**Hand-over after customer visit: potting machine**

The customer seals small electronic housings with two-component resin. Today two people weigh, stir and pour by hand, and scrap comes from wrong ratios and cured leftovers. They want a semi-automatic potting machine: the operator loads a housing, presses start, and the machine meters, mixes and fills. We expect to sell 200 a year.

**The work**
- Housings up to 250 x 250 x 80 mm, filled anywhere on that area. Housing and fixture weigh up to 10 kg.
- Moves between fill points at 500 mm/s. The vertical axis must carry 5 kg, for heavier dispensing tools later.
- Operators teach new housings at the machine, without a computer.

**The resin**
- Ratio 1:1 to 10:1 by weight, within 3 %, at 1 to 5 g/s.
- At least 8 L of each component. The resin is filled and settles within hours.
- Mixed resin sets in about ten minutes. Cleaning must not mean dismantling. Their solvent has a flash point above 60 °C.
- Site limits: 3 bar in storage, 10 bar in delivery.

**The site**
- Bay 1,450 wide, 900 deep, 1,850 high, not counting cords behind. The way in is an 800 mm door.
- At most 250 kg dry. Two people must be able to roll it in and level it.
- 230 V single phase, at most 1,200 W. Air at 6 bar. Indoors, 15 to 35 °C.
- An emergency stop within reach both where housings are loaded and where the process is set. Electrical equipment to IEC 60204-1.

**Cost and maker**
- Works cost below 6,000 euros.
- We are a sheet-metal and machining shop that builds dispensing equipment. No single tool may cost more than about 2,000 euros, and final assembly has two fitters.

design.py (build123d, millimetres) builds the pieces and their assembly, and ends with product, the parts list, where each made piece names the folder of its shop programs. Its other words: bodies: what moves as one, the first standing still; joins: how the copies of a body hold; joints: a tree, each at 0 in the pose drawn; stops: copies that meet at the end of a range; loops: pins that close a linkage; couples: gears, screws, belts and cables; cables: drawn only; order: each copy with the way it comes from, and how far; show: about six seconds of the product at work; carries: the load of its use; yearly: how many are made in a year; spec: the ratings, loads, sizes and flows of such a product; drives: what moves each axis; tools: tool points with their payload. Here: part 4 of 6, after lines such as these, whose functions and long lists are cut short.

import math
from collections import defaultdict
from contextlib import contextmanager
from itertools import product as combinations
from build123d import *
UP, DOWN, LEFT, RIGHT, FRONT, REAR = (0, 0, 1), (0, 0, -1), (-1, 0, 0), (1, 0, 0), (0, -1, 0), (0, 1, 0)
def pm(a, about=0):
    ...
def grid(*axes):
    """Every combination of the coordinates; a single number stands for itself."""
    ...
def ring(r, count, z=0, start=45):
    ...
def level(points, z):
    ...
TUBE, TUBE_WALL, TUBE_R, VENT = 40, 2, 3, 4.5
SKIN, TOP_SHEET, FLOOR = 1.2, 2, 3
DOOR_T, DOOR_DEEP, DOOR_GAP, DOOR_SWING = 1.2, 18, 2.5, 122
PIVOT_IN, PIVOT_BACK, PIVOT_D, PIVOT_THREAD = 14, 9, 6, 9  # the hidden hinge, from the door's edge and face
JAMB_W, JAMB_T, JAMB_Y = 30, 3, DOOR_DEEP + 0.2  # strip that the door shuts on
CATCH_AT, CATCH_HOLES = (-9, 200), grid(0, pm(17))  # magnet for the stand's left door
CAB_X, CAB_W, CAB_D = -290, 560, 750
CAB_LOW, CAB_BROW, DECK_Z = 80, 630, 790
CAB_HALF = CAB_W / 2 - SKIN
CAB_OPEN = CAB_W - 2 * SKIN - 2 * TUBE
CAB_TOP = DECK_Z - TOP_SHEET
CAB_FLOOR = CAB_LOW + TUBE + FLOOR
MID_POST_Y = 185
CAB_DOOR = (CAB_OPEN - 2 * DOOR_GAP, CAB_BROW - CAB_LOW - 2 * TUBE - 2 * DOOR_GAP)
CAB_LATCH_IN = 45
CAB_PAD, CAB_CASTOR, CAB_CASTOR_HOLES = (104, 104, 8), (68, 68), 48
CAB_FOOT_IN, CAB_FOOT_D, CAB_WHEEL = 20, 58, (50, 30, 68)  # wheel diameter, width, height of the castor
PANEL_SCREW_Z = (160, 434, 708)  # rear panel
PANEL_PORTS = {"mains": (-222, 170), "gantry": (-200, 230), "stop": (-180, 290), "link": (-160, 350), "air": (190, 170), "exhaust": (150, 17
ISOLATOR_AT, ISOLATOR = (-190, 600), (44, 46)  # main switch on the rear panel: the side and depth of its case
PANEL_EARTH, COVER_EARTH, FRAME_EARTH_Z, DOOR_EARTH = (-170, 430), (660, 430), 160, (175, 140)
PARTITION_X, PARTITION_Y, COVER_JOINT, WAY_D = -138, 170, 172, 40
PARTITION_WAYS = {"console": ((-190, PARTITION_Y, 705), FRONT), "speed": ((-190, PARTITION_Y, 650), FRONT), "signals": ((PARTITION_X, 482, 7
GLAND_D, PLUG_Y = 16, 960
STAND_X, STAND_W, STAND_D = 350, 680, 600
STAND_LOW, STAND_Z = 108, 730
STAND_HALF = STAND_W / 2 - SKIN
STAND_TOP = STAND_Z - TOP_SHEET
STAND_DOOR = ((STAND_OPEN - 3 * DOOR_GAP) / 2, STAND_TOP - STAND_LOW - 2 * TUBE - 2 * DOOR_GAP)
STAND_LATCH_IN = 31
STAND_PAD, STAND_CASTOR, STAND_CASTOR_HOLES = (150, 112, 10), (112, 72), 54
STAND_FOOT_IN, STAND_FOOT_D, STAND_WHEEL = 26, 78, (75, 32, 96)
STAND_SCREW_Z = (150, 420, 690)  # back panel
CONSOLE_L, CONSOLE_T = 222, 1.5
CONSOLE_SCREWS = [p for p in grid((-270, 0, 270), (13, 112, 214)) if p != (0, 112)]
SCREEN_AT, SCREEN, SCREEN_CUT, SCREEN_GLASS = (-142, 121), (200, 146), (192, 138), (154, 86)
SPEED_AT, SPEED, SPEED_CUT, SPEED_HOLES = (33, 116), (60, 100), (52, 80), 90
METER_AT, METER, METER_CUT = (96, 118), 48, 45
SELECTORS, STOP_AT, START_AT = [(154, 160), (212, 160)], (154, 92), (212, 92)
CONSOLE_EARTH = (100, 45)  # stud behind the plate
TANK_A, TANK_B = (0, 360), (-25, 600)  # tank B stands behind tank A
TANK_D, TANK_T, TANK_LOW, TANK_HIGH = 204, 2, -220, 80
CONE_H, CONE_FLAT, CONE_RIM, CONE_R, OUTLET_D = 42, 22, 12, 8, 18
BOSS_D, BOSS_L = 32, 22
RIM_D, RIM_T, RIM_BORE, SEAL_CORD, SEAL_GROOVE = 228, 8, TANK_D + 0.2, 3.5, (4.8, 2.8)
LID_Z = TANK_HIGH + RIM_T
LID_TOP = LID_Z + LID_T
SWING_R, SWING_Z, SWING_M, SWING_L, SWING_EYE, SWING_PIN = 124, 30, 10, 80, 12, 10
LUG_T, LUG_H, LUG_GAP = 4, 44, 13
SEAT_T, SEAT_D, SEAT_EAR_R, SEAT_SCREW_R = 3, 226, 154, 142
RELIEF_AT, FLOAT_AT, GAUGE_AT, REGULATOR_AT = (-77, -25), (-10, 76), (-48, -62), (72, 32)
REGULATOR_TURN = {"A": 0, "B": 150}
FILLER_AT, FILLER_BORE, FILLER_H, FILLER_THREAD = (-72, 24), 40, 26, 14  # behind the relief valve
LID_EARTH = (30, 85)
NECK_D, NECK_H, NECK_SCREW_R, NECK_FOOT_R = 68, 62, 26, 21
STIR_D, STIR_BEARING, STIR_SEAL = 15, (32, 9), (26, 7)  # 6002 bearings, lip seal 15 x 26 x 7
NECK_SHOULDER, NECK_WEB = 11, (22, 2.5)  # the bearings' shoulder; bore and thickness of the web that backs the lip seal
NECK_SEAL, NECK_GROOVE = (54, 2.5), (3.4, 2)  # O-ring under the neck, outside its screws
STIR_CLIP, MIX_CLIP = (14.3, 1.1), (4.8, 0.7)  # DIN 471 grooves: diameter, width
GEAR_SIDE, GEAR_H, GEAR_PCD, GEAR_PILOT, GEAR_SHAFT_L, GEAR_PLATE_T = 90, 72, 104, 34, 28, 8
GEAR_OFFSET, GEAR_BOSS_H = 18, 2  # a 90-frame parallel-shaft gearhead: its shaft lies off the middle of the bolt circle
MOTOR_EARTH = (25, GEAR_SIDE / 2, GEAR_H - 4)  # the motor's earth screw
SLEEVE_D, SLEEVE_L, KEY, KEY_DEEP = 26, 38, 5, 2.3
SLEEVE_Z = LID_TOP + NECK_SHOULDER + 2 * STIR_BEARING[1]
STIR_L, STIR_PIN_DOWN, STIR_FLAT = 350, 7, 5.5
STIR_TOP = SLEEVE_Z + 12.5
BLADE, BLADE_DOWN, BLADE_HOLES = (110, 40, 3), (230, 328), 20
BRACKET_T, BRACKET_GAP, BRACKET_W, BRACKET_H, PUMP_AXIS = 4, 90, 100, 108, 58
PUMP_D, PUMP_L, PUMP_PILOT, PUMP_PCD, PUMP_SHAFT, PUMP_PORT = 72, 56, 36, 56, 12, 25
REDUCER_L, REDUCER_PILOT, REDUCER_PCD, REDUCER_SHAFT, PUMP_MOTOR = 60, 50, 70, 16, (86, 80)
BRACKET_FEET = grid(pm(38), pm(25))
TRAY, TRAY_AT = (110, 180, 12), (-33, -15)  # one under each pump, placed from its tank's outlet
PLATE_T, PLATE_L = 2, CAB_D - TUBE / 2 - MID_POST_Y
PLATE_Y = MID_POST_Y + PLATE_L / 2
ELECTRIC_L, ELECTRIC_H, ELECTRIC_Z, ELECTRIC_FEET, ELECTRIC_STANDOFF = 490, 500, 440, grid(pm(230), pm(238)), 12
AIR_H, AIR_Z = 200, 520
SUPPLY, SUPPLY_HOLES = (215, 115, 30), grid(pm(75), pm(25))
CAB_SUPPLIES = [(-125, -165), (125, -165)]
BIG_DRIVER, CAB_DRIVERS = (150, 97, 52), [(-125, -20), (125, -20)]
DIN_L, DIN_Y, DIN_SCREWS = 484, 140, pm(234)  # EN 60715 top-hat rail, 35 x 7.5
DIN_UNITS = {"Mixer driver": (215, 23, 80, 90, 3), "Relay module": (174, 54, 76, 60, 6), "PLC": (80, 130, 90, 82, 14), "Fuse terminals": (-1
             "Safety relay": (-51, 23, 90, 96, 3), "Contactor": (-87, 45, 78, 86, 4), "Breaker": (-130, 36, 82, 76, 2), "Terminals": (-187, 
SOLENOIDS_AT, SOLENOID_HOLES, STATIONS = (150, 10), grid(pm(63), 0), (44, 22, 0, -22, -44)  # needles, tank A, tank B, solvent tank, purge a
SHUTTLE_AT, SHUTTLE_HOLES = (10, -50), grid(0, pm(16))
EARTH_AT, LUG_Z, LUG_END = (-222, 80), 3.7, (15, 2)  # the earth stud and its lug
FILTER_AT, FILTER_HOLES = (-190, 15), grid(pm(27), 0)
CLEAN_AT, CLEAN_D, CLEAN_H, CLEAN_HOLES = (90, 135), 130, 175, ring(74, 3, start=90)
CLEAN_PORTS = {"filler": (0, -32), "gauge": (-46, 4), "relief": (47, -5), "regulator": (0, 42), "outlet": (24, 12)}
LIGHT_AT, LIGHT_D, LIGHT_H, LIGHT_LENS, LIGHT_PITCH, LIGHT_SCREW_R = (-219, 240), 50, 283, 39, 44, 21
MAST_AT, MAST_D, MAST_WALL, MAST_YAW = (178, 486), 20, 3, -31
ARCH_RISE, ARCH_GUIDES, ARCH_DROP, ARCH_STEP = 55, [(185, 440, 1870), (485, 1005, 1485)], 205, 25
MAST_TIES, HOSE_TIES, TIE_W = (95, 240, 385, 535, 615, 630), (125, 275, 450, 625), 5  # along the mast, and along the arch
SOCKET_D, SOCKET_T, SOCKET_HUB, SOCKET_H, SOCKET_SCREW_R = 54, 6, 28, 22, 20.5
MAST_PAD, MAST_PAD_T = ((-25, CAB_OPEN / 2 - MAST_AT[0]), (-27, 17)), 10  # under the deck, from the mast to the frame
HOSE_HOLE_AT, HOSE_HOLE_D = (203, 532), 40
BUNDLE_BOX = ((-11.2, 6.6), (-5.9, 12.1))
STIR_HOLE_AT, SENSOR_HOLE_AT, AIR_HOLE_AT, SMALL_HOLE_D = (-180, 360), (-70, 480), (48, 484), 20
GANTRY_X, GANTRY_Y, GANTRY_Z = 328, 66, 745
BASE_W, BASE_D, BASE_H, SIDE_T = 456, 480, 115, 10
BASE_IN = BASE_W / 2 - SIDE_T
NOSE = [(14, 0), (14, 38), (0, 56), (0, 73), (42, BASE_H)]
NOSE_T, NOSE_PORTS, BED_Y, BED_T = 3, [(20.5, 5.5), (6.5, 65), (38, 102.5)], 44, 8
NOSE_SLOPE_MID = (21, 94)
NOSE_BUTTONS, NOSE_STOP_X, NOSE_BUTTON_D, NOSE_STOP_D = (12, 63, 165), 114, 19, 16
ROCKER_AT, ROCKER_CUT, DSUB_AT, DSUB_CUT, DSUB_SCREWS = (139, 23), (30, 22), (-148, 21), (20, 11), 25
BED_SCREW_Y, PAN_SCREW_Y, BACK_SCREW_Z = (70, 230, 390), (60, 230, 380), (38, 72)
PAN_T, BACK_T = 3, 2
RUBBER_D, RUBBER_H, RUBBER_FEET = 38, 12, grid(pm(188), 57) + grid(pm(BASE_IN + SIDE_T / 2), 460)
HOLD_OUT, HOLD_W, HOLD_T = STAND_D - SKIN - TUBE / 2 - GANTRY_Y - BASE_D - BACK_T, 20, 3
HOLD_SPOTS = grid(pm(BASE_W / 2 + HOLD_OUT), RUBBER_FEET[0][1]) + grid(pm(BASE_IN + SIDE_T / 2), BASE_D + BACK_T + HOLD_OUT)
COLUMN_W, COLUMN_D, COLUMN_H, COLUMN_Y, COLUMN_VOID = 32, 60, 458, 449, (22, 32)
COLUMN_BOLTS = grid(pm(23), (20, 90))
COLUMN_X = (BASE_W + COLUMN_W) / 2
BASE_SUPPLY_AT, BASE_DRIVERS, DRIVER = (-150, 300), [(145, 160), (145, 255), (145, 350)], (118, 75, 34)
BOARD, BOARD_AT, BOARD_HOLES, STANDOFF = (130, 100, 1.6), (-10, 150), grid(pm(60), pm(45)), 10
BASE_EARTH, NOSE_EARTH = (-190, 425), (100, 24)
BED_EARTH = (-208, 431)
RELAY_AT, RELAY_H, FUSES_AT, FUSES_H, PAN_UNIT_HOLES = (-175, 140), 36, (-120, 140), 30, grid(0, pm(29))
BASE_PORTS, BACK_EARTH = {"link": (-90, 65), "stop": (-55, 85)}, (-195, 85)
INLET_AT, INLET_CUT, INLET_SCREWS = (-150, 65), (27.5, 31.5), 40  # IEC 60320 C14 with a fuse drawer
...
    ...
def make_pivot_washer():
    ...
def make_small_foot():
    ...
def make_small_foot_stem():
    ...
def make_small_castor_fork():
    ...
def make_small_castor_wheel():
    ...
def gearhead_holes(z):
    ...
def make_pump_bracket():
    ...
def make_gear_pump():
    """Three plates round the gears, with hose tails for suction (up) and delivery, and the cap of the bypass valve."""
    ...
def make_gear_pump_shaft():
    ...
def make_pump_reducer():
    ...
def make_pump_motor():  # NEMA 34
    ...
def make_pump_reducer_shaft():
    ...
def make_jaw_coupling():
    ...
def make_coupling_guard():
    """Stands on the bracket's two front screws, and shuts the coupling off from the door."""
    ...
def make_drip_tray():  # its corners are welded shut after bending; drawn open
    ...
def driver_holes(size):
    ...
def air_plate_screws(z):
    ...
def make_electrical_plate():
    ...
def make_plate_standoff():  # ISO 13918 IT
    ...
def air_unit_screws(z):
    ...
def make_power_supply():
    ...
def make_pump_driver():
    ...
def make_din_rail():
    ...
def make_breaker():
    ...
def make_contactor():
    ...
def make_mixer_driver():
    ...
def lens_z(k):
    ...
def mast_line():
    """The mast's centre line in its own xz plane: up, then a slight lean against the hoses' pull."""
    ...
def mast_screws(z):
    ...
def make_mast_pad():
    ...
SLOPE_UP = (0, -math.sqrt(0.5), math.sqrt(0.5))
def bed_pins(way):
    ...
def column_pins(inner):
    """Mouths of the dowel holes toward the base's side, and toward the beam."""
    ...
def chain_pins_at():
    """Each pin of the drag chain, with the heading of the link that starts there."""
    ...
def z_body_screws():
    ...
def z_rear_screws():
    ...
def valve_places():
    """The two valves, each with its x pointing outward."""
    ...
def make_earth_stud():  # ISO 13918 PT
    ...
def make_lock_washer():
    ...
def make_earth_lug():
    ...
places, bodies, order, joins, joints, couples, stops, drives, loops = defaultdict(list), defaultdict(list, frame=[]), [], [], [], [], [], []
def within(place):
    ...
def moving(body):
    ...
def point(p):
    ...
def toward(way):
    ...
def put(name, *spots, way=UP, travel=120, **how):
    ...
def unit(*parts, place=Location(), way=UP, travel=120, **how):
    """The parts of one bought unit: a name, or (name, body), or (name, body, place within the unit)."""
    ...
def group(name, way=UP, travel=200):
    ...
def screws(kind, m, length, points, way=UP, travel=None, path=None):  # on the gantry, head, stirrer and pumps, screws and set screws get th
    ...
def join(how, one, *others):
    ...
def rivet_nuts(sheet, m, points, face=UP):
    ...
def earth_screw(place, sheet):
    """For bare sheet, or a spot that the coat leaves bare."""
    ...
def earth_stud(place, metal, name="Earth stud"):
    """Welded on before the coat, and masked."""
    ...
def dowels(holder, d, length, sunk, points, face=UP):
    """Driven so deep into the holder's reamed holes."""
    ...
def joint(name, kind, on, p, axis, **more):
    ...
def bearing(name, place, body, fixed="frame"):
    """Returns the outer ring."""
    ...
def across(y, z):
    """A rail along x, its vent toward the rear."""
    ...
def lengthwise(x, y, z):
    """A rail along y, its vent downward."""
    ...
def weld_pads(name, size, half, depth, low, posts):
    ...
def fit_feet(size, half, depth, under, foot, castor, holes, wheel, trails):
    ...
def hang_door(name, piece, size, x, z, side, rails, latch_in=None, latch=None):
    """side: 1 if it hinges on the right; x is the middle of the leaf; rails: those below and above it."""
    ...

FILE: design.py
def build_cabinet():
    post_x, rail_z, top_z = CAB_HALF - TUBE / 2, CAB_LOW + TUBE / 2, CAB_TOP - TUBE / 2
    rear_y, sides = CAB_D - TUBE / 2, ((-1, "left"), (1, "right"))
    sill = put("Cabinet sill", across(TUBE / 2, rail_z))
    fronts = put("Cabinet front post", *grid(pm(post_x), TUBE / 2, (CAB_LOW + CAB_BROW) / 2))
    lintel = put("Cabinet lintel", across(TUBE / 2, CAB_BROW - TUBE / 2))
    lows = put("Cabinet low rail", *[lengthwise(x, CAB_D / 2, rail_z) for x in pm(post_x)])
    rears = [put(f"Cabinet rear post {name}", (s * post_x, rear_y, (CAB_LOW + CAB_TOP) / 2)) for s, name in sides]
    under, low_rear = put("Cabinet cross rail", across((TANK_A[1] + TANK_B[1]) / 2, rail_z), across(rear_y, rail_z) * spin(180))
    floor = put("Cabinet floor", (0, 0, CAB_FLOOR - FLOOR))
    mids = [put(f"Cabinet mid post {name}", (s * post_x, MID_POST_Y, (CAB_TOP - TUBE + CAB_FLOOR) / 2)) for s, name in sides]
    with group("partition"):
        partition = put("Partition")
        with within(ELECTRIC):
            join("weld", partition, *put("Plate standoff", *level(ELECTRIC_FEET, -ELECTRIC_STANDOFF), travel=20))
    join("weld", partition, floor, mids[0])
    highs = put("Cabinet high rail", *[lengthwise(x, (MID_POST_Y + CAB_D - 1.5 * TUBE) / 2, top_z) for x in pm(post_x)])
    high_front, high_rear = put("Cabinet cross rail", across(MID_POST_Y, top_z), across(rear_y, top_z) * spin(180))
    jamb = put("Cabinet jamb", at((JAMB_W - CAB_OPEN) / 2, JAMB_Y, (CAB_LOW + CAB_BROW) / 2, REAR), way=FRONT)
    join("weld", jamb, fronts[0])
    for k in (0, 1):  # MIG fillets
        join("weld", fronts[k], sill, lintel, lows[k])
        join("weld", rears[k], lows[k], low_rear, highs[k], high_rear)
        join("weld", lows[k], under, floor)
        join("weld", mids[k], floor, highs[k])
        join("weld", highs[k], high_front)
    weld_pads("Cabinet pad", CAB_PAD, CAB_HALF, CAB_D, CAB_LOW, fronts + rears)
    join("weld", put("Cabinet side left", at(-CAB_W / 2, 0, 0, RIGHT), way=LEFT), fronts[0], mids[0], lows[0])  # stitch welds
    join("weld", put("Cabinet side", at(CAB_HALF, 0, 0, RIGHT), way=RIGHT), fronts[1], rears[1], lows[1])
    pad = put("Mast pad", (*MAST_AT, CAB_TOP - MAST_PAD_T))
    join("weld", pad, highs[1])
    join("weld", put("Deck", (0, 0, DECK_Z)), high_rear, high_front, lintel, pad)
    for (s, _), post in zip(sides, mids):
        earth_stud(at(s * CAB_OPEN / 2, MID_POST_Y, FRAME_EARTH_Z, (-s, 0, 0), (0, -s, 0)), post)
    fit_feet("Small", CAB_HALF, CAB_D, CAB_LOW - CAB_PAD[2], CAB_FOOT_IN, CAB_CASTOR, CAB_CASTOR_HOLES, CAB_WHEEL, (-90, 180, 90, 90))
    leaf, pivot, cam = hang_door("cabinet door", "Cabinet door", CAB_DOOR, 0, (CAB_LOW + CAB_BROW) / 2, 1, (sill, lintel), CAB_LATCH_IN, "Square")
    joint("cabinet door", "hinge", "frame", (pivot, PIVOT_BACK, CAB_BROW - TUBE), UP, range=[0, DOOR_SWING], after={"cabinet door latch": 90}, holds_by=[cam, jamb])
    stops.append({"joint": "cabinet door", "at": 0, "between": [leaf, jamb]})

def build_stand():
    post_x, depth = STAND_HALF - TUBE / 2, STAND_D - SKIN
    heights, middle = (STAND_LOW + TUBE / 2, STAND_TOP - TUBE / 2), (STAND_LOW + STAND_TOP) / 2
    sill = put("Stand door rail", across(TUBE / 2, heights[0]))
    fronts = put("Stand post", *grid(pm(post_x), TUBE / 2, middle))
    lows = put("Stand side rail", *[lengthwise(x, depth / 2, heights[0]) for x in pm(post_x)])
    rears = put("Stand rear post", *[at(x, depth - TUBE / 2, middle, along=LEFT) for x in pm(post_x)])
    low_rear = put("Stand cross rail", across(depth - TUBE / 2, heights[0]) * spin(180))
    floor = put("Stand floor", (0, depth / 2, STAND_LOW + TUBE))
    jamb = put("Stand jamb", at(0, JAMB_Y + JAMB_T, middle, FRONT))
    lintel = put("Stand door rail", at(0, TUBE / 2, heights[1], LEFT, UP))
    highs = put("Stand side rail", *[lengthwise(x, depth / 2, heights[1]) for x in pm(post_x)])
    bearers = [put(name, across(y, heights[1]) * spin(180)) for name, y in (("Stand front bearer", GANTRY_Y + RUBBER_FEET[0][1]), ("Stand cross rail", GANTRY_Y + RUBBER_FEET[-1][1]), ("Stand rear bearer", depth - TUBE / 2))]
    join("weld", jamb, sill, lintel)
    for k in (0, 1):
        join("weld", fronts[k], sill, lintel, lows[k], highs[k])
        join("weld", rears[k], lows[k], highs[k], low_rear, bearers[2])
        join("weld", highs[k], *bearers[:2])
        join("weld", lows[k], floor)
    weld_pads("Stand pad", STAND_PAD, STAND_HALF, depth, STAND_LOW, fronts + rears)
    for k, s in enumerate((-1, 1)):
        join("weld", put("Stand side", at(s * STAND_HALF, STAND_D / 2, middle, (s, 0, 0)), way=(s, 0, 0)), fronts[k], rears[k])
    top = put("Stand top", (0, STAND_D / 2, STAND_TOP))
    join("weld", top, lintel, *highs)
    for bearer, spots in zip(bearers[::2], (HOLD_SPOTS[:2], HOLD_SPOTS[2:])):
        rivet_nuts(bearer, 5, [(GANTRY_X - STAND_X + x, GANTRY_Y + y, STAND_TOP) for x, y in spots])
    fit_feet("Large", STAND_HALF, depth, STAND_LOW - STAND_PAD[2], STAND_FOOT_IN, STAND_CASTOR, STAND_CASTOR_HOLES, STAND_WHEEL, (-90, 180, 90, 90))
    with within(at(0, JAMB_Y, middle, FRONT)):
        catch = put("Door catch", (*CATCH_AT, 0))
        screws("Button", 3, 8, shifted(CATCH_HOLES, CATCH_AT, 4))
    x = (STAND_DOOR[0] + DOOR_GAP) / 2
    leaf, pivot, _ = hang_door("left door", "Stand door left", STAND_DOOR, -x, middle, -1, (sill, lintel))
    joint("left door", "hinge", "frame", (pivot, PIVOT_BACK, heights[1]), DOWN, range=[0, DOOR_SWING], holds_by=[leaf, catch])
    stops.append({"joint": "left door", "at": 0, "between": [leaf, catch]})
    leaf, pivot, cam = hang_door("right door", "Stand door right", STAND_DOOR, x, middle, 1, (sill, lintel), STAND_LATCH_IN, "Oval")
    joint("right door", "hinge", "frame", (pivot, PIVOT_BACK, heights[1]), UP, range=[0, DOOR_SWING], after={"right door latch": 90}, holds_by=[cam, jamb])
    stops.append({"joint": "right door", "at": 0, "between": [leaf, jamb]})
    with within(at(0, depth, 0, REAR, LEFT)):
        for post, x in zip(rears, (post_x, -post_x)):
            rivet_nuts(post, 4, grid(x, STAND_SCREW_Z, 0))
        put("Stand back")
        screws("Button", 4, 10, grid(pm(post_x), STAND_SCREW_Z, SKIN))
    return top


# ---------------------------------------------------------------- what the metering cabinet holds
def fit_pump(letter, tank):
    name, span = f"pump {letter}", BRACKET_GAP + 2 * BRACKET_T
    with within(pump_place(tank)):
        rivet_nuts("Cabinet floor-1", 6, [(a, -PUMP_AXIS, span / 2 + b) for a, b in BRACKET_FEET], REAR)
        with group(name, [(0, 30, 0), (0, 0, -40), (900, 0, 0)]):
            put("Pump bracket")
            with within(at(0, 0, span, DOWN)):
                with group(f"{name} drive", DOWN, 120):
                    reducer, _, shaft = unit("Pump reducer", "Pump motor", ("Pump reducer shaft", name))
                    with moving(name):
                        coupling = put("Jaw coupling", at(0, 0, span - 18, DOWN))
                screws("Cap", 6, 14, ring(REDUCER_PCD / 2, 4, BRACKET_T, 0), travel=130)
            _, pump_shaft = unit(f"Gear pump {letter}", (f"Gear pump {letter} shaft", name), way=DOWN)
            screws("Cap", 6, 70, ring(PUMP_PCD / 2, 4, -PUMP_L), DOWN)
            for spot in ring(PUMP_PCD / 2, 4, BRACKET_T):
                put("Lock nut M6", spot, way=[(0, 0, 11), (5 * spot[0], 0, 0)])
        put("Coupling guard", way=REAR)
        screws("Button", 6, 16, [(a, BRACKET_T + SKIN * (a < 0) - PUMP_AXIS, span / 2 + b) for a, b in BRACKET_FEET], REAR, path=[(0, 140, 0), (900, 0, 0)])
        join("clamp", coupling, shaft, pump_shaft)
        joint(name, "hinge", "frame", (0, 0, span), UP)
        drives.append({"joint": name, "by": [reducer, shaft], "rated": 10, "peak": 20, "speed": 900})
    join("rests", put("Drip tray", *shifted([TRAY_AT], tank, CAB_FLOOR), way=REAR, travel=500), "Cabinet floor-1")


ELECTRIC = at(PARTITION_X - SKIN - ELECTRIC_STANDOFF, PLATE_Y, ELECTRIC_Z, LEFT, FRONT)
AIR = at(CAB_OPEN / 2, PLATE_Y, AIR_Z, LEFT, FRONT)
CLEANER = at(*CLEAN_AT, CAB_FLOOR)


def fit_plates():
    with within(ELECTRIC):
        with group("electrics", UP, 250):
            rivet_nuts(put("Electrical plate"), 4, [p for place in CAB_DRIVERS for p in shifted(driver_holes(BIG_DRIVER)[::3], place, PLATE_T)] + grid(DIN_SCREWS, DIN_Y, PLATE_T))
            for name, place in zip(("Pump supply", "Logic supply"), CAB_SUPPLIES):
                put(name, (*place, PLATE_T))
                screws("Button", 4, 6, shifted(SUPPLY_HOLES, place), DOWN)
            for place in CAB_DRIVERS:
                put("Pump driver", (*place, PLATE_T))
                screws("Button", 4, 12, shifted(driver_holes(BIG_DRIVER)[::3], place, PLATE_T + 3))
            rail = put("DIN rail", (0, DIN_Y, PLATE_T))
            for name, (x, *_) in DIN_UNITS.items():
                join("clamp", rail, put(name, (x, DIN_Y, PLATE_T), way=LEFT, travel=500))  # a sprung clip lets each unit on and off from the front too
            screws("Button", 4, 10, grid(DIN_SCREWS, DIN_Y, PLATE_T + 1))
            earth_screw(Pos(*EARTH_AT, PLATE_T), PLATE_T)
        screws("Button", 5, 12, level(ELECTRIC_FEET, PLATE_T))
    with within(AIR):
        for post, spots in (("rear", air_plate_screws(0)[:2]), ("mid", air_plate_screws(0)[2:])):
            rivet_nuts(f"Cabinet {post} post right-1", 5, spots)
        with group("air set", [(0, 0, 12), (-700, 0, 0)]):
            rivet_nuts(put("Air plate"), 4, sum(air_unit_screws(PLATE_T), []))
            for name, place in (("Solenoid block", SOLENOIDS_AT), ("Air filter", FILTER_AT), ("Shuttle valve", SHUTTLE_AT)):
                put(name, (*place, PLATE_T))
            screws("Cap", 4, 16, air_unit_screws(PLATE_T + 6)[0])
            screws("Button", 4, 12, air_unit_screws(PLATE_T + 3)[1])
        screws("Button", 5, 12, air_plate_screws(PLATE_T), travel=130)


def fit_air_fittings(relief, gauge, regulator):
    """What every pressure tank carries."""
    unit("Tank regulator", "Regulator ring", place=regulator)  # first, while it has room to be turned
    join("press", *unit("Relief valve", "Relief cap", place=relief))
    put("Pressure gauge", gauge)


def fit_cleaning_tank():
    with within(CLEANER):
        rivet_nuts("Cabinet floor-1", 5, CLEAN_HOLES)
        with group("solvent tank", [(0, 0, 60), (0, 900, 0)]):
            put("Cleaning tank")
            fit_air_fittings(*[Pos(*CLEAN_PORTS[name], CLEAN_H) for name in ("relief", "gauge", "regulator")])
            put("Filler cap", (*CLEAN_PORTS["filler"], CLEAN_H + FILLER_H))
        screws("Button", 5, 12, level(CLEAN_HOLES, 3), path=[(0, 0, 280), (0, 900, 0)])


def fit_stirrer():
    top = LID_TOP + NECK_H
    put("Neck seal", (0, 0, LID_TOP - NECK_GROOVE[1] / 2))
    with group("stirrer", UP, 400):
        neck = put("Stirrer neck", (0, 0, LID_TOP))
        join("press", neck, put("Stirrer seal", (0, 0, LID_TOP), way=DOWN))
        with moving("stirrer"), group("stirrer spindle", UP, 420):
            shaft = put("Stirrer shaft", (0, 0, STIR_TOP))
            join("snap", put("Stirrer circlip", (0, 0, LID_TOP + NECK_SHOULDER - STIR_CLIP[1] + 0.1)), shaft)
            for k in (0, 1):
                join("press", neck, bearing("Stirrer bearing", Pos(0, 0, LID_TOP + NECK_SHOULDER + k * STIR_BEARING[1]), "stirrer"))
            sleeve = put("Stirrer sleeve", (0, 0, SLEEVE_Z))
            join("press", put("Sleeve pin", at(0, 1 - SLEEVE_D / 2, STIR_TOP - STIR_PIN_DOWN, REAR), way=REAR), shaft, sleeve)
        put("Neck spacer", (0, 0, SLEEVE_Z))
        put("Gearhead plate", (0, 0, top))
        screws("Button", 6, 14, ring(NECK_SCREW_R, 4, top + GEAR_PLATE_T - 4))
        motor, output = unit("Stirrer motor", ("Stirrer motor shaft", "stirrer", Pos(0, -GEAR_OFFSET)), place=Pos(0, GEAR_OFFSET, top + GEAR_PLATE_T))
        screws("Cap", 6, 20, gearhead_holes(top), DOWN)
        with within(Pos(0, GEAR_OFFSET, top + GEAR_PLATE_T) * at(*MOTOR_EARTH, REAR, DOWN)):
            put("Lock washer", travel=20)
            put("Earth lug", (0, 0, 0.5), travel=20)
            screws("Button", 4, 8, [(0, 0, 1.3)])
    screws("Cap", 6, 20, ring(NECK_FOOT_R, 4, LID_Z), DOWN)
    with moving("stirrer"):
        for down in BLADE_DOWN:
            put("Stirrer blade", at(0, STIR_FLAT, STIR_TOP - down, REAR), way=REAR)
            screws("Cap", 5, 14, grid(0, STIR_FLAT + BLADE[2], pm(BLADE_HOLES / 2, STIR_TOP - down)), REAR)
    joint("stirrer", "hinge", "frame", (0, 0, top), UP)
    drives.append({"joint": "stirrer", "by": [motor, output], "rated": 12, "peak": 15, "speed": 280})


def fit_tank(letter, centre):
    floor = TANK_LOW - CONE_H
    with within(at(*centre, DECK_Z)):
        rivet_nuts("Deck-1", 5, ring(SEAT_SCREW_R, 4))
        with group(f"tank {letter}", UP, 400):  # TIG welds
            shell = put("Tank shell", (0, 0, TANK_LOW))
            bottom = put("Tank bottom", (0, 0, floor), way=DOWN)
            join("weld", bottom, shell, put("Tank boss", (0, 0, floor - BOSS_L), way=DOWN))
            seat = put("Tank seat")
            rim = put("Tank rim", (0, 0, TANK_HIGH))
            join("weld", shell, seat, rim)
            for k in range(4):
                with within(spin(45 + 90 * k)):
                    lugs = put("Tank lug", *[at(SWING_R, y, SWING_Z, FRONT) for y in (-LUG_GAP / 2, LUG_GAP / 2 + LUG_T)], way=RIGHT)
                    for lug in lugs:
                        join("weld", lug, shell, seat, rim)
                    put("Swing bolt", (SWING_R, 0, SWING_Z), way=RIGHT)  # swings out on its pin once the nut is slack; drawn fixed
                    join("press", put("Swing pin", at(SWING_R, -LUG_GAP / 2 - LUG_T - 1.5, SWING_Z, REAR), way=REAR, travel=30), *lugs)
            put("Bottom valve", at(0, 0, floor - BOSS_L, DOWN), way=DOWN)
        screws("Button", 5, 12, ring(SEAT_SCREW_R, 4, SEAT_T))
        put("Lid seal", (0, 0, LID_Z - SEAL_GROOVE[1] / 2))
        with group(f"lid {letter}", UP, 400):
            lid = put(f"Lid {letter}", (0, 0, LID_Z))
            join("weld", lid, put("Filler nipple", (*FILLER_AT, LID_TOP)))
            if letter == "A":
                earth_stud(at(*LID_EARTH, LID_TOP, UP, REAR), lid, "Lid earth stud")
            put("Filler cap", (*FILLER_AT, LID_TOP + FILLER_H))
            fit_air_fittings(Pos(*RELIEF_AT, LID_TOP), Pos(*GAUGE_AT, LID_TOP) * spin(-55), Pos(*REGULATOR_AT, LID_TOP) * spin(REGULATOR_TURN[letter]))
            if letter == "A":
                fit_stirrer()
            put("Level float", at(*FLOAT_AT, LID_Z, DOWN), way=DOWN)
        put("Eye nut", *[Pos(*p) * spin(turn) for p, turn in zip(ring(SWING_R, 4, LID_TOP), (30, 20, 35, -40))])


CONSOLE = at(0, 0, CAB_BROW, SLOPE_UP)
CONSOLE_STUD = at(*CONSOLE_EARTH, 0, DOWN, LEFT)


def fit_console():
    with within(CONSOLE):
        rivet_nuts("Deck-1", 4, level(CONSOLE_SCREWS, 0))
        with group("console", UP, 160):
            earth_stud(CONSOLE_STUD, put("Console plate"))
            case, _ = unit("Touchscreen", ("Touchscreen glass", None, Pos(0, 0, 4)), place=Pos(*SCREEN_AT, CONSOLE_T))
            join("clamp", case, put("Touchscreen clip", (*SCREEN_AT, -8), way=DOWN))
            join("press", *unit("Stirrer controller", ("Stirrer dial", None, Pos(0, 14, 5.5)), place=Pos(*SPEED_AT, CONSOLE_T)))
            screws("Button", 4, 10, shifted(grid(0, pm(SPEED_HOLES / 2)), SPEED_AT, CONSOLE_T + 4))
            put("Nut M4", *shifted(grid(0, pm(SPEED_HOLES / 2)), SPEED_AT, -3.2), way=DOWN)
            case, face = unit("Panel meter", ("Panel meter face", None, Pos(0, 0, 8)), place=Pos(*METER_AT, CONSOLE_T))
            join("glue", case, face)
            join("clamp", case, put("Panel meter clip", (*METER_AT, -8), way=DOWN))
            for kind, head, spots in (("Selector", "Selector knob", SELECTORS), ("Stop", "Stop mushroom", [STOP_AT]), ("Start", "Start cap", [START_AT])):
                for k, spot in enumerate(spots):
                    unit(f"{kind} bezel", (head, None, Pos(0, 0, 9) * spin(60 * (k == 0))), place=Pos(*spot, CONSOLE_T))
                    put("Contact block", (*spot, 0), way=DOWN)
        screws("Button", 4, 10, level(CONSOLE_SCREWS, CONSOLE_T))


MAST = Pos(*MAST_AT, DECK_Z) * spin(MAST_YAW)
MAST_L = mast_line().length


def on_mast(along):
    """A place on the mast: z along it, x toward the inside of the arch."""
    line = mast_line()
    heading = line % (along / MAST_L)
    return Location(Plane(line @ (along / MAST_L), x_dir=Vector(0, 1, 0).cross(heading), z_dir=heading))


def arch_places():
    """Places along the hoses' free arch, by their distance from the mast's top."""
    top, end = Plane(CABINET * MAST * on_mast(MAST_L)), Plane(GANTRY * X_AXIS * Z_BODY * HEAD * ANCHOR)
    line = Bezier(top.origin, top.origin + top.z_dir * ARCH_RISE, *[(CABINET * Pos(*p)).position for p in ARCH_GUIDES], end.origin - end.z_dir * ARCH_DROP, end.origin).edge()
    spots, inward = {}, top.x_dir
    for along in range(0, int(line.length), ARCH_STEP):
        heading = line % (along / line.length)
        inward = (inward - heading * inward.dot(heading)).normalized()
        spots[along] = Location(Plane(line @ (along / line.length), x_dir=inward, z_dir=heading))
    return spots


def fit_deck():
    with within(at(*LIGHT_AT, DECK_Z)):
        rivet_nuts("Deck-1", 4, ring(LIGHT_SCREW_R, 3, start=0))
        unit("Stack light", *[(f"{colour} lens", None, Pos(0, 0, lens_z(k))) for k, colour in enumerate(("Red", "Amber", "Green"))])
        for spot in ring(LIGHT_SCREW_R, 3, 5, 0):
            put("Button screw M4x16", spot, way=[(0, 0, 17), (4 * spot[0], 4 * spot[1], 0), (0, 0, 300)])
    with group("mast"):
        socket = put("Mast socket", (*MAST_AT, DECK_Z))
        mast = put("Mast", MAST)
        join("weld", mast, socket)
        with within(MAST * on_mast(MAST_L)):
            join("press", mast, put("Mast plug", travel=30))
    screws("Button", 5, 16, shifted(mast_screws(0), MAST_AT, DECK_Z + SOCKET_T))
    put("Hose grommet", (*HOSE_HOLE_AT, DECK_Z), in_place="opened")  # grommets are squeezed into their holes
    put("Cable grommet", *level([STIR_HOLE_AT, SENSOR_HOLE_AT, AIR_HOLE_AT], DECK_Z), in_place="opened")
    join("tie", mast, *put("Mast tie", *[MAST * on_mast(along) for along in MAST_TIES], in_place="tied"))
    put("Partition grommet", *[at(*spot, face) for spot, face in PARTITION_WAYS.values()], in_place="opened")
    with within(at(0, CAB_D, 0, REAR, LEFT)):
        for side, x in zip(("right", "left"), pm(CAB_HALF - TUBE / 2)):
            rivet_nuts(f"Cabinet rear post {side}-1", 4, grid(x, PANEL_SCREW_Z, 0))
        with group("rear panel"):
            put("Rear panel")
            earth_screw(at(-PANEL_EARTH[0], PANEL_EARTH[1], 0, DOWN, REAR), SKIN)
            for name, (x, z) in PANEL_PORTS.items():
                put({"air": "Air inlet", "exhaust": "Exhaust silencer"}.get(name, "Cable gland"), (-x, z, SKIN))
            unit("Isolator plate", "Isolator knob", place=Pos(-ISOLATOR_AT[0], ISOLATOR_AT[1], SKIN))
            put("Isolator contacts", (-ISOLATOR_AT[0], ISOLATOR_AT[1], 0), way=DOWN)
            put("Gland nut", *[(-x, z, -4) for x, z in PANEL_PORTS.values()], way=DOWN)
        screws("Button", 4, 10, grid(pm(CAB_HALF - TUBE / 2), PANEL_SCREW_Z, SKIN))
    with within(at(-CAB_HALF, 0, 0, LEFT, FRONT)):
        for post, spots in (("mid", cover_screws(0)[:3]), ("rear", cover_screws(0)[3:])):
            rivet_nuts(f"Cabinet {post} post left-1", 4, spots)
        with group("service cover"):
            put("Service cover")
            earth_screw(at(-COVER_EARTH[0], COVER_EARTH[1], 0, DOWN, REAR), SKIN)
        screws("Button", 4, 10, cover_screws(SKIN))
    put("Mains plug", (PANEL_PORTS["mains"][0], PLUG_Y, 0))


# ---------------------------------------------------------------- gantry
GANTRY = at(GANTRY_X, GANTRY_Y, GANTRY_Z)
Y_AXIS = at(0, Y_MID, BASE_H, UP, REAR)
X_AXIS = at(0, BEAM_Y, BEAM_Z, FRONT)
Z_BODY = at(X_POSE, -Z_FOOT, X_FACE + WALL, UP, REAR)
HEAD = at(SLIDE_X, -HEAD_X, SLIDE_Z + SLIDE[2] + SPACER_T + MANIFOLD[1] / 2, RIGHT, FRONT)
# The tie that anchors the hoses on the slide plate's lug, in the head's coordinates.
ANCHOR = at(ANCHOR_W / 2 - SLIDE[1] / 2 - HEAD_X + sum(BUNDLE_BOX[0]) / 2, MANIFOLD[1] / 2 + SPACER_T - BUNDLE_BOX[1][1], SLIDE[0] + ANCHOR_TIE + TIE_W / 2, DOWN, LEFT)


def fit_home_switch(place):
    put("Home switch", (*place, 0))
    screws("Button", 3, 6, shifted(SENSOR_HOLES, place, 2))


def fit_saddle(piece, body, x, rails, flag, clamp=True):
    with moving(body), within(Pos(x, 0, 0)):
        with group(piece):
            saddle = put(piece)
            put("Home flag", (*flag, BLOCK_TOP), way=DOWN)
            screws("Button", 3, 5, shifted(FLAG_HOLES, flag, BLOCK_TOP - 1), DOWN)
        screws("Cap", 3, 8, [p for y in rails for p in shifted(BLOCK_HOLES, (0, y), SADDLE_TOP - 3.5)] + level(CLAMP_HOLES, SADDLE_TOP - 3.5) * clamp)
    return saddle


def fit_belt_axis(name, wall, piece, pose, flag, sensor):
    rotor, idler = f"{name} motor", f"{name} idler"
    seat = put(wall)
    join("press", seat, put("Small bush", *shifted([SENSOR_WAY], sensor)))
    dowels(seat, 3, 8, 5, level(DATUM_PINS, 0))
    put("Axis rail", *grid(0, pm(RAIL_Y), 0))
    screws("Cap", 3, 10, grid(rail_holes(RAIL_L), pm(RAIL_Y), RAIL_H - 4.5))
    with moving(name):
        put("Axis block", *grid(pose, pm(RAIL_Y), 0), way=RIGHT, travel=480)
    with within(Pos(PULLEY_X, 0, 0)):
        with group(rotor, DOWN, 60):
            motor, _, shaft = unit("Axis motor", "Axis motor stator", ("Axis motor shaft", rotor), place=Pos(0, 0, -WALL))
            with moving(rotor):
                pulley = put("Drive pulley")
                put("Set screw M4x4", at(STEPPER_SHAFT / 2 + 3.5, 0, PULLEY_SCREW_Z, RIGHT), way=RIGHT, travel=10)
        screws("Cap", 4, 12, level(STEPPER_HOLES, -WALL - STEPPER_FLANGE), DOWN)
        joint(rotor, "hinge", "frame", (0, 0, 0), UP)
    with within(Pos(-PULLEY_X, 0, 0)):
        _, wheel = unit("Idler stud", ("Idler pulley", idler))
        put("Idler nut", (0, 0, -WALL), way=DOWN)
        joint(idler, "hinge", "frame", (0, 0, BELT_Z), UP)
    belt = put("Timing belt", in_place="wound")
    with moving(name):
        clamp = put("Belt clamp", (pose, 0, 0))
    fit_home_switch(sensor)
    saddle = fit_saddle(piece, name, pose, pm(RAIL_Y), flag)
    joint(name, "slide", "frame", (pose, -RAIL_Y, RAIL_H), RIGHT, range=[-TRAVEL / 2 - pose, TRAVEL / 2 - pose])
    couples.append({"follows": rotor, "drive": name, "ratio": 360 / (PULLEY_TEETH * BELT_PITCH), "between": [pulley, clamp], "belt": belt})
    couples.append({"follows": idler, "drive": rotor, "between": [wheel, pulley], "belt": belt})
    drives.append({"joint": name, "by": [motor, shaft], "rated": 60, "peak": 100, "speed": 600})
    return saddle


def build_y_axis():
    saddle = fit_belt_axis("y", "Bed", "Y saddle", Y_POSE, Y_FLAG, Y_SENSOR)
    for s in (-1, 1):
        with within(at(s * Y_END, 0, 0, (s, 0, 0), (0, s, 0))):
            with group(f"y end {s}", REAR):
                put("Y end block")
                buffers = [put("Y buffer", at(*spot, DOWN), way=DOWN) for spot in level(Y_BUFFERS, 0)]
                put("Y end plate", (0, 0, Y_END_T))
                screws("Button", 3, 6, level(Y_END_FACE, Y_END_T + SKIN))
        stops.append({"joint": "y", "at": s * TRAVEL / 2 - Y_POSE, "between": [saddle, buffers[0]]})
    screws("Cap", 4, 16, grid(pm(Y_END + Y_END_T / 2), Y_END_FEET, -BED_T), DOWN)
    put("Y cover", (0, 0, Y_END_H))
    screws("Button", 3, 8, grid(pm(Y_END + Y_END_T / 2), Y_END_TOP, Y_END_H + Y_COVER_T))
    for way in (FRONT, REAR):
        dowels("Bed-1", 4, 16, 8, bed_pins(way), way)
    with moving("y"), within(Pos(Y_POSE, 0, TABLE_Z)):
        dowels(saddle, 3, 10, 6, level(TABLE_PINS, 0))
        put("Table")
        screws("Cap", 4, 12, level(TABLE_SCREWS, TABLE[2] - 4.4))


def build_base():
    with within(Y_AXIS):
        build_y_axis()
    earth_screw(at(*BED_EARTH, BASE_H - BED_T, DOWN), BED_T)
    for s in (-1, 1):
        put("Base side", at(s * (BASE_IN + SIDE_T / 2) - SIDE_T / 2, 0, 0, RIGHT), way=(s, 0, 0))
        screws("Button", 4, 18, grid(s * BASE_W / 2, BED_SCREW_Y, BASE_H - BED_T / 2), (s, 0, 0))
    with group("nose", FRONT):
        nose = put("Base nose")
        earth_stud(at(NOSE_EARTH[0], NOSE[0][0] + NOSE_T, NOSE_EARTH[1], REAR, LEFT), nose, "Nose earth stud")
        with within(at(0, *NOSE_SLOPE_MID, SLOPE_UP)):
            put("Nose button", *grid(NOSE_BUTTONS, 0, 0))
            put("Nose button nut", *grid(NOSE_BUTTONS, 0, -NOSE_T - 3), way=DOWN, travel=30)
            unit("Gantry stop", ("Gantry stop mushroom", None, Pos(0, 0, 6)), place=Pos(NOSE_STOP_X, 0, 0))
            put("Gantry stop nut", (NOSE_STOP_X, 0, -NOSE_T - 4), way=DOWN, travel=30)
        with within(at(0, NOSE[0][0], 0, FRONT)):
            join("snap", nose, unit("Power switch", "Power rocker", place=Pos(*ROCKER_AT, 0))[0])
            unit("Pendant socket", "Pendant socket insert", place=Pos(*DSUB_AT, 0))
            screws("Button", 3, 5, grid(pm(DSUB_SCREWS / 2, DSUB_AT[0]), DSUB_AT[1], 0.8))
    for s in (-1, 1):
        screws("Button", 4, 18, [(s * BASE_W / 2, *p) for p in NOSE_PORTS], (s, 0, 0))
    with group("pan", DOWN):
        sheet = put("Base pan", (0, 0, -PAN_T))
        rivet_nuts(sheet, 4, [p for place in BASE_DRIVERS for p in shifted(driver_holes(DRIVER)[::3], place)])
        rivet_nuts(sheet, 4, level(RUBBER_FEET[:2], -PAN_T), DOWN)
        put("Gantry supply", at(*BASE_SUPPLY_AT, 0, UP, REAR))
        screws("Button", 4, 6, shifted([p[::-1] for p in SUPPLY_HOLES], BASE_SUPPLY_AT, -PAN_T), DOWN)
        for place in BASE_DRIVERS:
            put("Axis driver", (*place, 0))
            screws("Button", 4, 12, shifted(driver_holes(DRIVER)[::3], place, 3))
        for name, place in (("Power relay", RELAY_AT), ("Fuse block", FUSES_AT)):
            rivet_nuts(sheet, 4, shifted(PAN_UNIT_HOLES, place))
            put(name, (*place, 0))
            screws("Button", 4, 12, shifted(PAN_UNIT_HOLES, place, 3))
        put("Board standoff", *shifted(BOARD_HOLES, BOARD_AT))
        screws("Button", 3, 6, shifted(BOARD_HOLES, BOARD_AT, -PAN_T), DOWN)
        put("Motion board", (*BOARD_AT, STANDOFF))
        screws("Button", 3, 6, shifted(BOARD_HOLES, BOARD_AT, STANDOFF + BOARD[2]))
        earth_screw(Pos(*BASE_EARTH, 0), PAN_T)
    screws("Button", 4, 10, grid(pm(BASE_IN + SIDE_T / 2), PAN_SCREW_Y, -PAN_T), DOWN)
    feet = put("Rubber foot", *level(RUBBER_FEET, -PAN_T), way=DOWN)
    screws("Button", 4, 16, level(RUBBER_FEET, -PAN_T - 5), DOWN)
    for s in (-1, 1):
        with within(at(s * BASE_W / 2, RUBBER_FEET[0][1], 0, (s, 0, 0), (0, s, 0))):
            put("Gantry bracket")
            screws("Button", 4, 10, [(0, BACK_SCREW_Z[0], HOLD_T)])
    with within(at(0, BASE_D, 0, REAR, LEFT)):
        with group("base back"):
            earth_stud(at(-BACK_EARTH[0], BACK_EARTH[1], 0, DOWN, FRONT), put("Base back"))
            inlet = put("Mains inlet", (-INLET_AT[0], INLET_AT[1], BACK_T))
            screws("Button", 3, 10, grid(pm(INLET_SCREWS / 2, -INLET_AT[0]), INLET_AT[1], BACK_T + 3))
            put("Lock nut M3", *[at(x, INLET_AT[1], 0, DOWN) for x in pm(INLET_SCREWS / 2, -INLET_AT[0])], way=DOWN)
            put("Cable gland", *[(-x, z, BACK_T) for x, z in BASE_PORTS.values()])
            put("Gland nut", *[(-x, z, -4) for x, z in BASE_PORTS.values()], way=DOWN)
        put("Gantry bracket", *grid(pm(BASE_IN + SIDE_T / 2), 0, BACK_T))
        screws("Button", 4, 10, grid(pm(BASE_IN + SIDE_T / 2), BACK_SCREW_Z[0], BACK_T + HOLD_T))
        screws("Button", 4, 8, grid(pm(BASE_IN + SIDE_T / 2), BACK_SCREW_Z[1], BACK_T))
        join("press", put("Inlet connector", (-INLET_AT[0], INLET_AT[1], BACK_T)), inlet)  # plugged in by hand and held by its contacts
    for s, name in ((-1, "left"), (1, "right")):
        with within(Pos(s * COLUMN_X, COLUMN_Y, 0)), group(f"column {name}", (s, 0, 0), 120):
            post = put(f"Column {name}")
            for mouths, face in zip(column_pins((-s, 0, 0)), ((-s, 0, 0), FRONT)):
                dowels(post, 5, 16, 9, mouths, face)
        screws("Cap", 5, 35, [(s * (BEAM_L / 2 - 6), COLUMN_Y + y, z) for y, z in COLUMN_BOLTS], (s, 0, 0))
        put("Column cap", (s * COLUMN_X, COLUMN_Y, COLUMN_H))
        screws("Button", 4, 8, grid(s * COLUMN_X, pm(COLUMN_BOLTS[-1][0], COLUMN_Y), COLUMN_H + BACK_T))
    return feet


def build_x_axis():
    top = BEAM_DEEP - X_COVER_T
    with group("beam"):
        saddle = fit_belt_axis("x", "Beam", "X saddle", X_POSE, X_FLAG, X_SENSOR)
        with moving("x"):
            dowels(saddle, 3, 10, 6, shifted(X_POST_PINS, (X_POSE, 0), X_FACE))
    for s in (-1, 1):
        with within(at(s * (BEAM_L / 2 - X_END_L), 0, 0, UP, (s, 0, 0))), group(f"x end {s}"):
            put("X end block")
            buffer = put("X buffer", at(0, *BUFFER_AT, LEFT), way=LEFT)
        screws("Cap", 5, 40, [(s * x, y, top - 6) for x, y in X_END_BOLTS])
        stops.append({"joint": "x", "at": s * TRAVEL / 2 - X_POSE, "between": [saddle, buffer]})
    put("X cover", (0, 0, top))
    screws("Button", 4, 10, [(s * x, y, BEAM_DEEP) for x, y in X_COVER_SCREWS for s in (-1, 1)])

def build_z_axis():
    upright = at(0, 0, Z_AXIS, RIGHT)  # z along the screw
    body = put("Z body")
    screws("Cap", 4, 16, z_body_screws())
    dowels(body, 3, 8, 5, level(Z_DATUM_PINS, 0))
    put("Z rail", (Z_RAIL_X, 0, 0))
    screws("Cap", 3, 10, shifted(grid(rail_holes(Z_RAIL_L), 0), (Z_RAIL_X, 0), RAIL_H - 4.5))
    with moving("z"):
        put("Z block", (Z_SADDLE_X, 0, 0), way=LEFT)
    fit_home_switch(Z_SENSOR)
    saddle = fit_saddle("Z saddle", "z", Z_SADDLE_X, [0], Z_FLAG, False)
    with group("ball screw"), within(upright):
        screw, nut = unit(("Ball screw", "z motor", Pos(0, 0, THRUST_PROUD)), ("Ball nut", "z", Pos(0, 0, NUT_X)))
        with moving("z"):
            put("Nut housing", (0, 0, NUT_X), travel=180)
            screws("Cap", 4, 20, ring(NUT_PCD / 2, 4, NUT_X - 10), DOWN)
        with group("z foot", DOWN, 60):
            foot = put("Z foot block", (0, -Z_AXIS, 0))
            for k in (2, 1):
                bearing("Thrust bearing", Pos(0, 0, THRUST_TOP - k * THRUST[1]), "z motor", "x")
            put("Bearing keeper", (0, 0, THRUST_TOP))
            screws("Button", 3, 8, level(KEEPER_SCREWS, THRUST_TOP + KEEPER_T))
            low_pad = put("Stop pad", at(Z_PAD[0], Z_PAD[1] - Z_AXIS, Z_BLOCK_T, DOWN))
            join("glue", foot, low_pad)
        with moving("z motor"):
            put("Screw lock nut", (0, 0, THRUST_TOP - 2 * THRUST[1] - 6), way=DOWN)
    with moving("z"):
        screws("Cap", 4, 35, grid(NUT_X + NUT_HOUSE[0] / 2, pm(NUT_HOUSE_SCREW_Y), Z_AXIS + NUT_HOUSE[2] / 2 - 4.5))
    with within(upright), group("z drive"):
        plate = put("Z motor plate", (0, -Z_AXIS, Z_PLATE_X))
        join("press", plate, put("Small bush", *shifted([Z_SENSOR_WAY], (0, -Z_AXIS), Z_PLATE_X + Z_PLATE_T)))
        motor, _, shaft = unit("Z motor", "Z motor stator", ("Z motor shaft", "z motor"), place=at(0, 0, Z_PLATE_X + Z_PLATE_T, DOWN))
        screws("Cap", 4, 12, level(STEPPER_HOLES, Z_PLATE_X + Z_PLATE_T + STEPPER_FLANGE))
        with moving("z motor"):
            join("clamp", put("Z coupling", (0, 0, SCREW_TOP - 11), way=DOWN), shaft, screw)
        high_pad = put("Stop pad", (Z_PAD[0], Z_PAD[1] - Z_AXIS, Z_PLATE_X), way=DOWN)
        join("glue", plate, high_pad)
    screws("Cap", 4, 16, level(z_rear_screws(), -WALL), DOWN)
    join("press", body, put("Large bush", (*Z_WAY, 0)))
    put("Tow bracket", way=DOWN)
    screws("Button", 4, 8, level(TOW_SCREWS, -WALL - TOW_T), DOWN)
    put("Z cover", (0, 0, Z_DEEP - Z_COVER_T))
    screws("Button", 3, 6, level(Z_COVER_SCREWS, Z_DEEP))
    put("Z cap", at(Z_L, 0, 0, RIGHT), way=RIGHT)
    screws("Button", 3, 8, grid(Z_L + BACK_T, Z_CAP_SCREWS, -WALL / 2), RIGHT)
    with moving("z"):
        dowels(saddle, 3, 10, 6, level(SLIDE_PINS, SLIDE_Z))
        put("Slide plate", (0, 0, SLIDE_Z))
        screws("Cap", 4, 12, level(SLIDE_SCREWS, SLIDE_Z + SLIDE[2] - 4.4))
    joint("z", "slide", "x", (Z_SADDLE_X, 0, RAIL_H), RIGHT, range=[0, Z_TRAVEL])
    joint("z motor", "hinge", "x", (Z_BLOCK_T, 0, Z_AXIS), RIGHT)
    couples.append({"follows": "z motor", "drive": "z", "ratio": -360 / SCREW_LEAD, "between": [screw, nut], "unit": True})
    drives.append({"joint": "z", "by": [motor, shaft], "rated": 330, "peak": 670, "speed": 150, "brake": True})
    stops.extend({"joint": "z", "at": z, "between": [saddle, pad]} for z, pad in ((0, low_pad), (Z_TRAVEL, high_pad)))


def build_valve(name):
    a = VALVE_W / 2
    put("Valve seal", (0, 0, -0.55))
    with group(name):
        body = put("Valve body")
        put("Needle seal", (0, 0, GLAND_Z - NEEDLE_SEAL[1]))
        put("Valve gland", (0, 0, GLAND_Z))
        with moving(name):
            needle = put("Valve needle", way=DOWN)
            put("Nut M4", (0, 0, ROD_END - 3.2))  # locks the rod, whose place on the needle sets the stroke
        cylinder, piston = unit("Valve cylinder", ("Valve piston", name), place=Pos(0, 0, CORE_H))
        screws("Cap", 3, 40, level(CYLINDER_TIES, CORE_H + CYLINDER_H - 4))
        put("Air elbow", *[at(CYLINDER_W / 2, 0, CORE_H + z, RIGHT, (0, -1 if name[-1] == "B" else 1, 0)) for z in AIR_PORT_Z], way=RIGHT, travel=8)
        put("Glue elbow", at(a, 0, VALVE_PORT_Z, RIGHT), way=RIGHT)
    screws("Cap", 4, 30, level(VALVE_TIES, 4.5 - MANIFOLD[2]), DOWN)
    joint(name, "slide", "z", (0, 0, VALVE_WINDOW[1]), DOWN, range=[0, VALVE_STROKE])
    drives.append({"joint": name, "by": [cylinder, piston], "rated": 130, "peak": 188, "speed": 50})
    stops.extend([{"joint": name, "at": 0, "between": [needle, body]}, {"joint": name, "at": VALVE_STROKE, "between": [piston, cylinder]}])


def build_head():
    w, d, h = MANIFOLD
    motor_z = CORE_H + MIX_PLATE_T
    dowels("Slide plate-1", 4, 24, 5.5, [(x, d / 2 + SPACER_T, z) for x, z in CORE_PINS], FRONT)
    put("Valve spacer", at(0, d / 2 + SPACER_T, 0, FRONT), way=FRONT)
    with group("head", FRONT):
        manifold = put("Manifold")
        put("Flush valve", at(FLUSH_X, d / 2, PASSAGE_Z, REAR, UP), way=REAR, travel=8)
        put("Set screw M6x6", at(-w / 2, 0, PASSAGE_Z, LEFT), way=LEFT)  # plugs the passage, with sealant that is not listed
        put("Bleed seal", at(w / 2, 0, PASSAGE_Z, RIGHT), way=RIGHT)
        put("Bleed screw", at(w / 2 + 1, 0, PASSAGE_Z, RIGHT), way=RIGHT)
        put("Resin seal", (0, 0, NOSE_Z + OUTLET_SEAT / 2), way=DOWN)
        put("Outlet seal", (HARDENER_X, 0, NOSE_Z + OUTLET_SEAT / 2), way=DOWN)
        put("Valve nose", (0, 0, NOSE_Z), way=DOWN)
        screws("Cap", 3, 20, level(NOSE_TIES, -4))
        join("press", manifold, put("Mixer seal", (0, 0, -KEEPER_FLANGE[1] - MIX_SEAL[1])))
        put("Seal keeper")
        core = put("Centre body")
        screws("Cap", 4, 30, level(CORE_TIES, 4.5 - h), DOWN)
        for name, place in zip(("valve A", "valve B"), valve_places()):
            with within(place):
                build_valve(name)
        with moving("mixer"):
            with group("mixer spindle", UP, 140):
                spindle = put("Mixer shaft")
                join("snap", put("Mixer circlip", (0, 0, CORE_SEAT_Z - MIX_CLIP[1] + 0.1)), spindle)
                join("press", core, bearing("Mixer bearing", Pos(0, 0, CORE_SEAT_Z), "mixer", "z"))
            join("press", spindle, put("Rotor pin", at(0, -ROTOR_PIN[1] / 2, ROTOR_PIN_Z, REAR), way=FRONT, travel=20))
            put("Mixer coupling", (0, 0, MIX_SHAFT_Z[1] - MIX_COUPLING[1] / 2))
        pins = put("Mixer plate pin", *level(MIX_PINS, CORE_H - MIX_PIN[1] / 2))
        join("press", core, *pins)
        join("press", put("Mixer plate", (0, 0, CORE_H)), *pins)
        screws("Cap", 4, 16, level(CORE_TIES, motor_z - 4.5))
        motor, shaft = unit("Mixer motor", ("Mixer motor shaft", "mixer", spin(-90)), place=Pos(0, 0, motor_z))
        screws("Cap", 3, 18, level(MIX_MOTOR_SCREWS, CORE_H), DOWN)
        with moving("mixer"):
            put("Set screw M3x4", at(0, -6, MIX_SHAFT_Z[1] - 6, FRONT), at(0, -6.5, MIX_SHAFT_Z[1] + 6, FRONT), way=FRONT, travel=30)
        unit("Mixing tube", ("Mixing rotor", "mixer"), place=Pos(0, 0, TUBE_Z), way=DOWN, turn={"at": point((0, 0, TUBE_Z)), "axis": toward(UP), "angle": BAYONET})
        put("Mixer nut", Pos(0, 0, NUT_Z), way=DOWN, travel=200)
    screws("Cap", 4, 50, [(x, 4 - d / 2, z) for x, z in CORE_BOLTS], FRONT)
    put("Air splitter", *SPLITTERS, way=FRONT)
    join("tie", "Slide plate-1", put("Head tie", ANCHOR, in_place="tied"))
    joint("mixer", "hinge", "z", (0, 0, CORE_SEAT_Z), UP)
    drives.append({"joint": "mixer", "by": [motor, shaft], "rated": 0.15, "peak": 0.4, "speed": 18000})


def chain_places():
    return [Pos(x, CHAIN_Y, z) * Rot(0, -heading, 0) for x, z, heading in chain_pins_at()]


def fit_chain():
    pins, on, before = chain_pins_at(), "frame", 0
    spots = chain_places()
    put("Chain fixed end", spots[0], way=REAR)
    for k, (x, z, heading) in enumerate(pins[:-1]):
        name, play = f"link {k + 1}", LINK_PLAY * (k > 0)
        with moving(name):
            put("Chain link", spots[k], in_place="opened")  # the cheeks spring over the pins of the link before
        joint(name, "hinge", on, (x, CHAIN_Y, z), FRONT, range=[before - heading - play, before - heading + LINK_TURN + play], limp=True)
        on, before = name, heading
    with moving("x"):
        put("Chain moving end", spots[-1], in_place="opened")
    loops.append({"between": [on, "x"], "at": point((pins[-1][0], CHAIN_Y, pins[-1][1])), "axis": toward(FRONT)})
    screws("Button", 3, 5, [(CHAIN_X - x, CHAIN_Y, pins[0][1] - LINK_H / 2 + 2) for x in CHAIN_END_HOLES])
    with moving("x"):
        screws("Button", 3, 8, [(pins[-1][0] - x, CHAIN_Y, pins[-1][1] - LINK_H / 2 + 2) for x in CHAIN_END_HOLES])
        put("Lock nut M3", *[at(pins[-1][0] - x, CHAIN_Y, pins[-1][1] - LINK_H / 2 - TOW_T, DOWN) for x in CHAIN_END_HOLES], way=DOWN, travel=12)


def build_gantry(stand_top):
    with group("gantry"):
        feet = build_base()
        with within(X_AXIS):
            build_x_axis()
            with within(Z_BODY), moving("x"):
                build_z_axis()
                with within(HEAD), moving("z"):
                    build_head()
        with within(at(0, COLUMN_Y + COLUMN_D / 2, BEAM_Z, REAR, LEFT)):
            put("Beam hood")
            screws("Button", 4, 8, level(HOOD_SCREWS, HOOD_T))
        put("Hood grommet", (HOOD_WAY[0], COLUMN_Y - COLUMN_D / 2 + HOOD_WAY[1], BEAM_Z + BEAM_H / 2), in_place="opened")
        fit_chain()
        with within(at(PENDANT_X, COLUMN_Y - COLUMN_D / 2, 0, FRONT)):
            hook = put("Pendant hook")
            screws("Button", 4, 8, grid(COLUMN_X - PENDANT_X, HOOK_SCREW_Z, HOOK_T))
    screws("Button", 5, 16, level(HOLD_SPOTS, STAND_Z - GANTRY_Z + HOLD_T))
    for foot in feet:
        join("rests", foot, stand_top)
    with within(at(PENDANT_X, COLUMN_Y - COLUMN_D / 2 - HOOK_T - 2.2, PENDANT_TOP, FRONT)):
        parts = unit("Pendant", "Pendant handle", ("Pendant screen", None, Pos(0, -43, PENDANT[2] - 1.5)), "Pendant keys", way=[(0, HOOK_LIP[0] + 1, 0), (0, 0, 80)])
        join("rests", parts[1], hook)
    join("rests", put("Pendant plug", (*PARKED_PLUG, STAND_Z - GANTRY_Z), way=REAR), stand_top)


CABINET = at(CAB_X)


def build_machine():
    with within(CABINET):
        build_cabinet()
        fit_cleaning_tank()
        fit_pump("A", TANK_A)
        fit_pump("B", TANK_B)
        fit_plates()
        fit_tank("B", TANK_B)
        fit_tank("A", TANK_A)
        fit_console()
        fit_deck()
    with within(at(STAND_X)), group("stand", RIGHT):
        top = build_stand()
    with within(GANTRY):
        build_gantry(top)
    arch = arch_places()
    for along in HOSE_TIES:  # these only bundle the lines; the last goes with the head
        with moving("z" if along == HOSE_TIES[-1] else "frame"):
            put("Hose tie", arch[along], in_place="tied")


def copies(name, piece):
    return [place * piece for place in places[name]]


build_machine()

if __name__ == "__main__":
    assembly = Compound(children=[
        *copies("Cabinet sill", make_cabinet_sill()),  # Cabinet sill
        *copies("Cabinet front post", make_cabinet_front_post()),  # Cabinet front post
        *copies("Cabinet lintel", make_cabinet_lintel()),  # Cabinet lintel
        *copies("Cabinet low rail", make_cabinet_low_rail()),  # Cabinet low rail
        *copies("Cabinet rear post left", make_cabinet_rear_post_left()),  # Cabinet rear post left
        *copies("Cabinet rear post right", make_cabinet_rear_post_right()),  # Cabinet rear post right
        *copies("Cabinet cross rail", make_cabinet_cross_rail()),  # Cabinet cross rail
        *copies("Cabinet floor", make_cabinet_floor()),  # Cabinet floor
        *copies("Cabinet mid post left", make_cabinet_mid_post_left()),  # Cabinet mid post left
        *copies("Cabinet mid post right", make_cabinet_mid_post_right()),  # Cabinet mid post right
        *copies("Partition", make_partition()),  # Partition
        *copies("Plate standoff", make_plate_standoff()),  # Plate standoff
        *copies("Cabinet high rail", make_cabinet_high_rail()),  # Cabinet high rail
        *copies("Cabinet jamb", make_cabinet_jamb()),  # Cabinet jamb
        *copies("Cabinet pad", make_cabinet_pad()),  # Cabinet pad
        *copies("Cabinet side left", make_cabinet_side_left()),  # Cabinet side left
        *copies("Cabinet side", make_cabinet_side()),  # Cabinet side
        *copies("Mast pad", make_mast_pad()),  # Mast pad
        *copies("Deck", make_deck()),  # Deck
        *copies("Earth stud", make_earth_stud()),  # Earth stud
        *copies("Lock washer", make_lock_washer()),  # Lock washer
        *copies("Earth lug", make_earth_lug()),  # Earth lug
        *copies("Small castor fork", make_small_castor_fork()),  # Small castor fork
        *copies("Small castor wheel", make_small_castor_wheel()),  # Small castor wheel
        *copies("Small foot", make_small_foot()),  # Small foot
        *copies("Small foot stem", make_small_foot_stem()),  # Small foot stem
        *copies("Cabinet door", make_cabinet_door()),  # Cabinet door
        *copies("Square latch", make_square_latch()),  # Square latch
        *copies("Square latch button", make_square_latch_button()),  # Square latch button
        *copies("Square latch spindle", make_latch_spindle()),  # Square latch spindle
        *copies("Latch clip", make_latch_clip()),  # Latch clip
        *copies("Latch cam", make_latch_cam()),  # Latch cam
        *copies("Pivot washer", make_pivot_washer()),  # Pivot washer
        *copies("Pivot screw", make_pivot_screw()),  # Pivot screw
        *copies("Pump bracket", make_pump_bracket()),  # Pump bracket
        *copies("Pump reducer", make_pump_reducer()),  # Pump reducer
        *copies("Pump motor", make_pump_motor()),  # Pump motor
        *copies("Pump reducer shaft", make_pump_reducer_shaft()),  # Pump reducer shaft
        *copies("Jaw coupling", make_jaw_coupling()),  # Jaw coupling
        *copies("Gear pump A", make_gear_pump()),  # Gear pump A
        *copies("Gear pump A shaft", make_gear_pump_shaft()),  # Gear pump A shaft
        *copies("Coupling guard", make_coupling_guard()),  # Coupling guard
        *copies("Gear pump B", make_gear_pump()),  # Gear pump B
        *copies("Gear pump B shaft", make_gear_pump_shaft()),  # Gear pump B shaft
        *copies("Drip tray", make_drip_tray()),  # Drip tray
        *copies("Electrical plate", make_electrical_plate()),  # Electrical plate
        *copies("Pump supply", make_power_supply()),  # Pump supply
        *copies("Logic supply", make_power_supply()),  # Logic supply
        *copies("Pump driver", make_pump_driver()),  # Pump driver
        *copies("DIN rail", make_din_rail()),  # DIN rail
        *copies("Mixer driver", make_mixer_driver()),  # Mixer driver
        *copies("Breaker", make_breaker()),  # Breaker
        *copies("Contactor", make_contactor()),  # Contactor
